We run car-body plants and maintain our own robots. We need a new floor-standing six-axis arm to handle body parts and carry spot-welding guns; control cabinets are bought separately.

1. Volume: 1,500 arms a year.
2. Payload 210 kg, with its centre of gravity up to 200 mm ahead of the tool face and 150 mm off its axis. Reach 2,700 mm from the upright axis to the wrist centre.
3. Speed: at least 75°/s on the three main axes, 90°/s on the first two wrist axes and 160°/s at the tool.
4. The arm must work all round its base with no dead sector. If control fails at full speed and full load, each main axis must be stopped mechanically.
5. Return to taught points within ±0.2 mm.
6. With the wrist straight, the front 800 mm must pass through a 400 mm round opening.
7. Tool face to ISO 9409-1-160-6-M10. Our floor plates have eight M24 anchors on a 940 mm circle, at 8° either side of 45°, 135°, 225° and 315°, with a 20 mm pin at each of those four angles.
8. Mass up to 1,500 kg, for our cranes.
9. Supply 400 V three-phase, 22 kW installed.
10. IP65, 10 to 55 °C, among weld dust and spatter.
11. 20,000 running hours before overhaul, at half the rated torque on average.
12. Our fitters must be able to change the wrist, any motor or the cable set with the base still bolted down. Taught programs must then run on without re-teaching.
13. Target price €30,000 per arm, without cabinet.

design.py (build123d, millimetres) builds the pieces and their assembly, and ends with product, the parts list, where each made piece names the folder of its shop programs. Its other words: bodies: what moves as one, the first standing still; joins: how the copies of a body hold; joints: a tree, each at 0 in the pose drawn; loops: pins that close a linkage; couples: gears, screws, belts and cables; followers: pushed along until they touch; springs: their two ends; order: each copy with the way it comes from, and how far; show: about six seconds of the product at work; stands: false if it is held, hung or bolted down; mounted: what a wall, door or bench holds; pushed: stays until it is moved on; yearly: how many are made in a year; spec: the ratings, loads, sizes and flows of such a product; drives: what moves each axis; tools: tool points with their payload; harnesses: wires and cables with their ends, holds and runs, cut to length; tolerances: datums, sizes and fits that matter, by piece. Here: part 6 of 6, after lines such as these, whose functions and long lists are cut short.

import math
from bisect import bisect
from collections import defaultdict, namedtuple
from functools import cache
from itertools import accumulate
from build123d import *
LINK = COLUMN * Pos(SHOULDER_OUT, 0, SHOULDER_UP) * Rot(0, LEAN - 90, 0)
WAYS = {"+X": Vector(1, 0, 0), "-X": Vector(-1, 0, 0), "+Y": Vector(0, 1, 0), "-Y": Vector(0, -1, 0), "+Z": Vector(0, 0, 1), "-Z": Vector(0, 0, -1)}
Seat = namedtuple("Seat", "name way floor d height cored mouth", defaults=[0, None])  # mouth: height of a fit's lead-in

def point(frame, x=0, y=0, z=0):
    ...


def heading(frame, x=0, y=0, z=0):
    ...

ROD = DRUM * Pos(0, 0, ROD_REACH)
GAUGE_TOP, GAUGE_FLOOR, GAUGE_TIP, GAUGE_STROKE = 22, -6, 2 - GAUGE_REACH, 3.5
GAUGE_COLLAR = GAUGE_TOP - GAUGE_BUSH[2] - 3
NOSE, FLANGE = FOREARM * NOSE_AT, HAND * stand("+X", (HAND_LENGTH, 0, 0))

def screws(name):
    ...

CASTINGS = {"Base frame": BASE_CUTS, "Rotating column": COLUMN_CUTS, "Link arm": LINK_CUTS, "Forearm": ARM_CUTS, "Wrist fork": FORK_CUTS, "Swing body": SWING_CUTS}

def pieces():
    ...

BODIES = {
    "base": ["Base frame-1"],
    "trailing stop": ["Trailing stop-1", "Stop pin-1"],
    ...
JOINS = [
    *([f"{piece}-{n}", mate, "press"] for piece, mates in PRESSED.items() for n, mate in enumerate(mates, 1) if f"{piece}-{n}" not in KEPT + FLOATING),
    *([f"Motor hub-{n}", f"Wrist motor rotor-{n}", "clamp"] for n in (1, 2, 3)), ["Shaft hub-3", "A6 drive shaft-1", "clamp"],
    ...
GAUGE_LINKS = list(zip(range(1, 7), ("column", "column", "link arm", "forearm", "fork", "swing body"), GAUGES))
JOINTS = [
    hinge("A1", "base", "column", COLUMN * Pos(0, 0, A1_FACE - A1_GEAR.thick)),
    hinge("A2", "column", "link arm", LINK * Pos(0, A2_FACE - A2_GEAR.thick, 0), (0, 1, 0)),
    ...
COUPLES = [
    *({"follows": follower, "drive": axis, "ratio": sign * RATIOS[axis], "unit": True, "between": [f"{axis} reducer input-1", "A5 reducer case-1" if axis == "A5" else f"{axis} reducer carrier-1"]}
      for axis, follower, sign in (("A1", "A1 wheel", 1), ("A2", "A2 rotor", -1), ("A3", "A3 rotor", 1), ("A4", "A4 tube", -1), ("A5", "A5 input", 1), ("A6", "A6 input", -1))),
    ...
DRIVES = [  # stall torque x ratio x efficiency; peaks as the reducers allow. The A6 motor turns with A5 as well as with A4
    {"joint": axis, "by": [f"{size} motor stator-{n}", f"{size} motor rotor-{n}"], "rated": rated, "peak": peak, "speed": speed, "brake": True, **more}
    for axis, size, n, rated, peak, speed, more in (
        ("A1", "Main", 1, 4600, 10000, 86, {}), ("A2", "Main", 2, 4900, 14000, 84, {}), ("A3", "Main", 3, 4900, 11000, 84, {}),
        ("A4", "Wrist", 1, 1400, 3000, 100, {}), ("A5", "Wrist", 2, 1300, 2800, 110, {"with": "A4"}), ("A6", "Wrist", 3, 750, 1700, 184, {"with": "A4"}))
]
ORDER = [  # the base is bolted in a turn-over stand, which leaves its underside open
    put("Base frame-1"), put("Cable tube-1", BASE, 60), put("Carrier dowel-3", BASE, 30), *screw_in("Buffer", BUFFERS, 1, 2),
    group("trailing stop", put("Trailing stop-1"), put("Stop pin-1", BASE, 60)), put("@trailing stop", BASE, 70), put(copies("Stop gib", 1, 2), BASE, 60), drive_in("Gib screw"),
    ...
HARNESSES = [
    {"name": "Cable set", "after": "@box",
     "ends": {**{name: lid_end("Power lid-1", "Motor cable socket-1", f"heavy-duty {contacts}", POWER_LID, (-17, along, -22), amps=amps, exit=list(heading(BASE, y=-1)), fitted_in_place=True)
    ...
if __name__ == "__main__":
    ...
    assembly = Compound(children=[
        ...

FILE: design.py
        *screws("A1 case screw"),  # A1 case screw
        *screws("Centre gear screw"),  # Centre gear screw
        *screws("A2 case screw"),  # A2 case screw
        *screws("A2 carrier screw"),  # A2 carrier screw
        *screws("A3 case screw"),  # A3 case screw
        *screws("A3 carrier screw"),  # A3 carrier screw
        *screws("A3 outer screw"),  # A3 outer screw
        *screws("A4 case screw"),  # A4 case screw
        *screws("A4 carrier screw"),  # A4 carrier screw
        *screws("A5 case screw"),  # A5 case screw
        *screws("A5 carrier screw"),  # A5 carrier screw
        *screws("A6 case screw"),  # A6 case screw
        *screws("A6 carrier screw"),  # A6 carrier screw
        *screws("A1 motor screw"),  # A1 motor screw
        *screws("A2 motor screw"),  # A2 motor screw
        *screws("A3 motor screw"),  # A3 motor screw
        *screws("Wrist motor screw"),  # Wrist motor screw
        *screws("Motor plate screw"),  # Motor plate screw
        *screws("Wrist screw"),  # Wrist screw
        *screws("Side sleeve screw"),  # Side sleeve screw
        *screws("Sleeve screw"),  # Sleeve screw
        *screws("Fork cover screw"),  # Fork cover screw
        *screws("Tensioner screw"),  # Tensioner screw
        *screws("Long tensioner screw"),  # Long tensioner screw
        *screws("Keeper screw"),  # Keeper screw
        *screws("Cylinder screw"),  # Cylinder screw
        *screws("Dog screw"),  # Dog screw
        *screws("Gib screw"),  # Gib screw
        *screws("End screw"),  # End screw
        *screws("Bracket screw"),  # Bracket screw
        *screws("Drum cap screw"),  # Drum cap screw
        *screws("Band screw"),  # Band screw
        *screws("Column cover screw"),  # Column cover screw
        *screws("Port plate screw"),  # Port plate screw
        *screws("Box screw"),  # Box screw
        *screws("Lid screw"),  # Lid screw
        *screws("Socket screw"),  # Socket screw
        *screws("Board screw"),  # Board screw
        *screws("Clamp screw"),  # Clamp screw
        *screws("Base clamp screw"),  # Base clamp screw
        *screws("Gland plate screw"),  # Gland plate screw
    ])

product = {
    "name": "Six-axis industrial robot arm, 210 kg payload",
    "yearly": 1500,
    "pieces": pieces(),
    "bodies": BODIES,
    "joins": JOINS,
    "joints": JOINTS,
    "couples": COUPLES,
    "loops": [{"between": ["piston rod", "link arm"], "at": list(ROD.position), "axis": list(heading(LINK, y=1))}],  # the gas pulls on this pin and carries most of A2's load
    "followers": [{"joint": "trailing stop", "between": ["Stop pin-1", "Stop dog-1"], "pushed": True}],
    "springs": [{"copy": f"Gauge spring-{n}", "from": [on, list(point(at, z=GAUGE_FLOOR))], "to": [f"gauge {n}", list(point(at, z=GAUGE_COLLAR))]} for n, on, at in GAUGE_LINKS],
    "drives": DRIVES,
    "harnesses": HARNESSES,
    "tools": [{"on": "Tool flange-1", "at": list(FLANGE.position), "payload_kg": 210}],
    "tolerances": {name: {"general": "ISO 2768-mK", "features": [{"at": list(Vector(f.floor) + WAYS[f.way] * f.mouth / 2), "d": f.d, "size": "JS7" if f.d % 1 else "H7" if f.d <= 100 else "H8"}
                                                                 for f in cuts if isinstance(f, Seat) and f.mouth]} for name, cuts in CASTINGS.items()},
    "order": ORDER,
    "stands": False,
    "mounted": ["Base frame-1"],  # eight M24 anchors and four pins, which belong to the floor
    "show": [
        {"move": {"A1": 37, "A2": 25, "A3": -5, "A4": 90, "A5": -5, "A6": 0}, "seconds": 1.4},
        {"move": {"A2": -30, "A3": 10, "A5": 35, "A6": 90}, "seconds": 1.2},
        {"move": {"A1": 150, "A2": 0, "A3": -35, "A4": 180, "A5": -95, "A6": -120}, "seconds": 2},
        {"move": {"A1": 0, "A2": 0, "A3": 0, "A4": 0, "A5": 0, "A6": 0}, "seconds": 2.2},
    ],
    "spec": {"grams": 1270000, "volts": 400, "watts": 22000, "ip": 65, "celsius": [10, 55],
             # Motors, gear rooms, forearm and connector box are sealed; base, column, link arm and drum hold nothing open, and drain through holes
             "mates": [["Tool flange-1", "PCD 160"]], "loads": [{"in": "Cylinder barrel-1", "bar": 330}]},
}
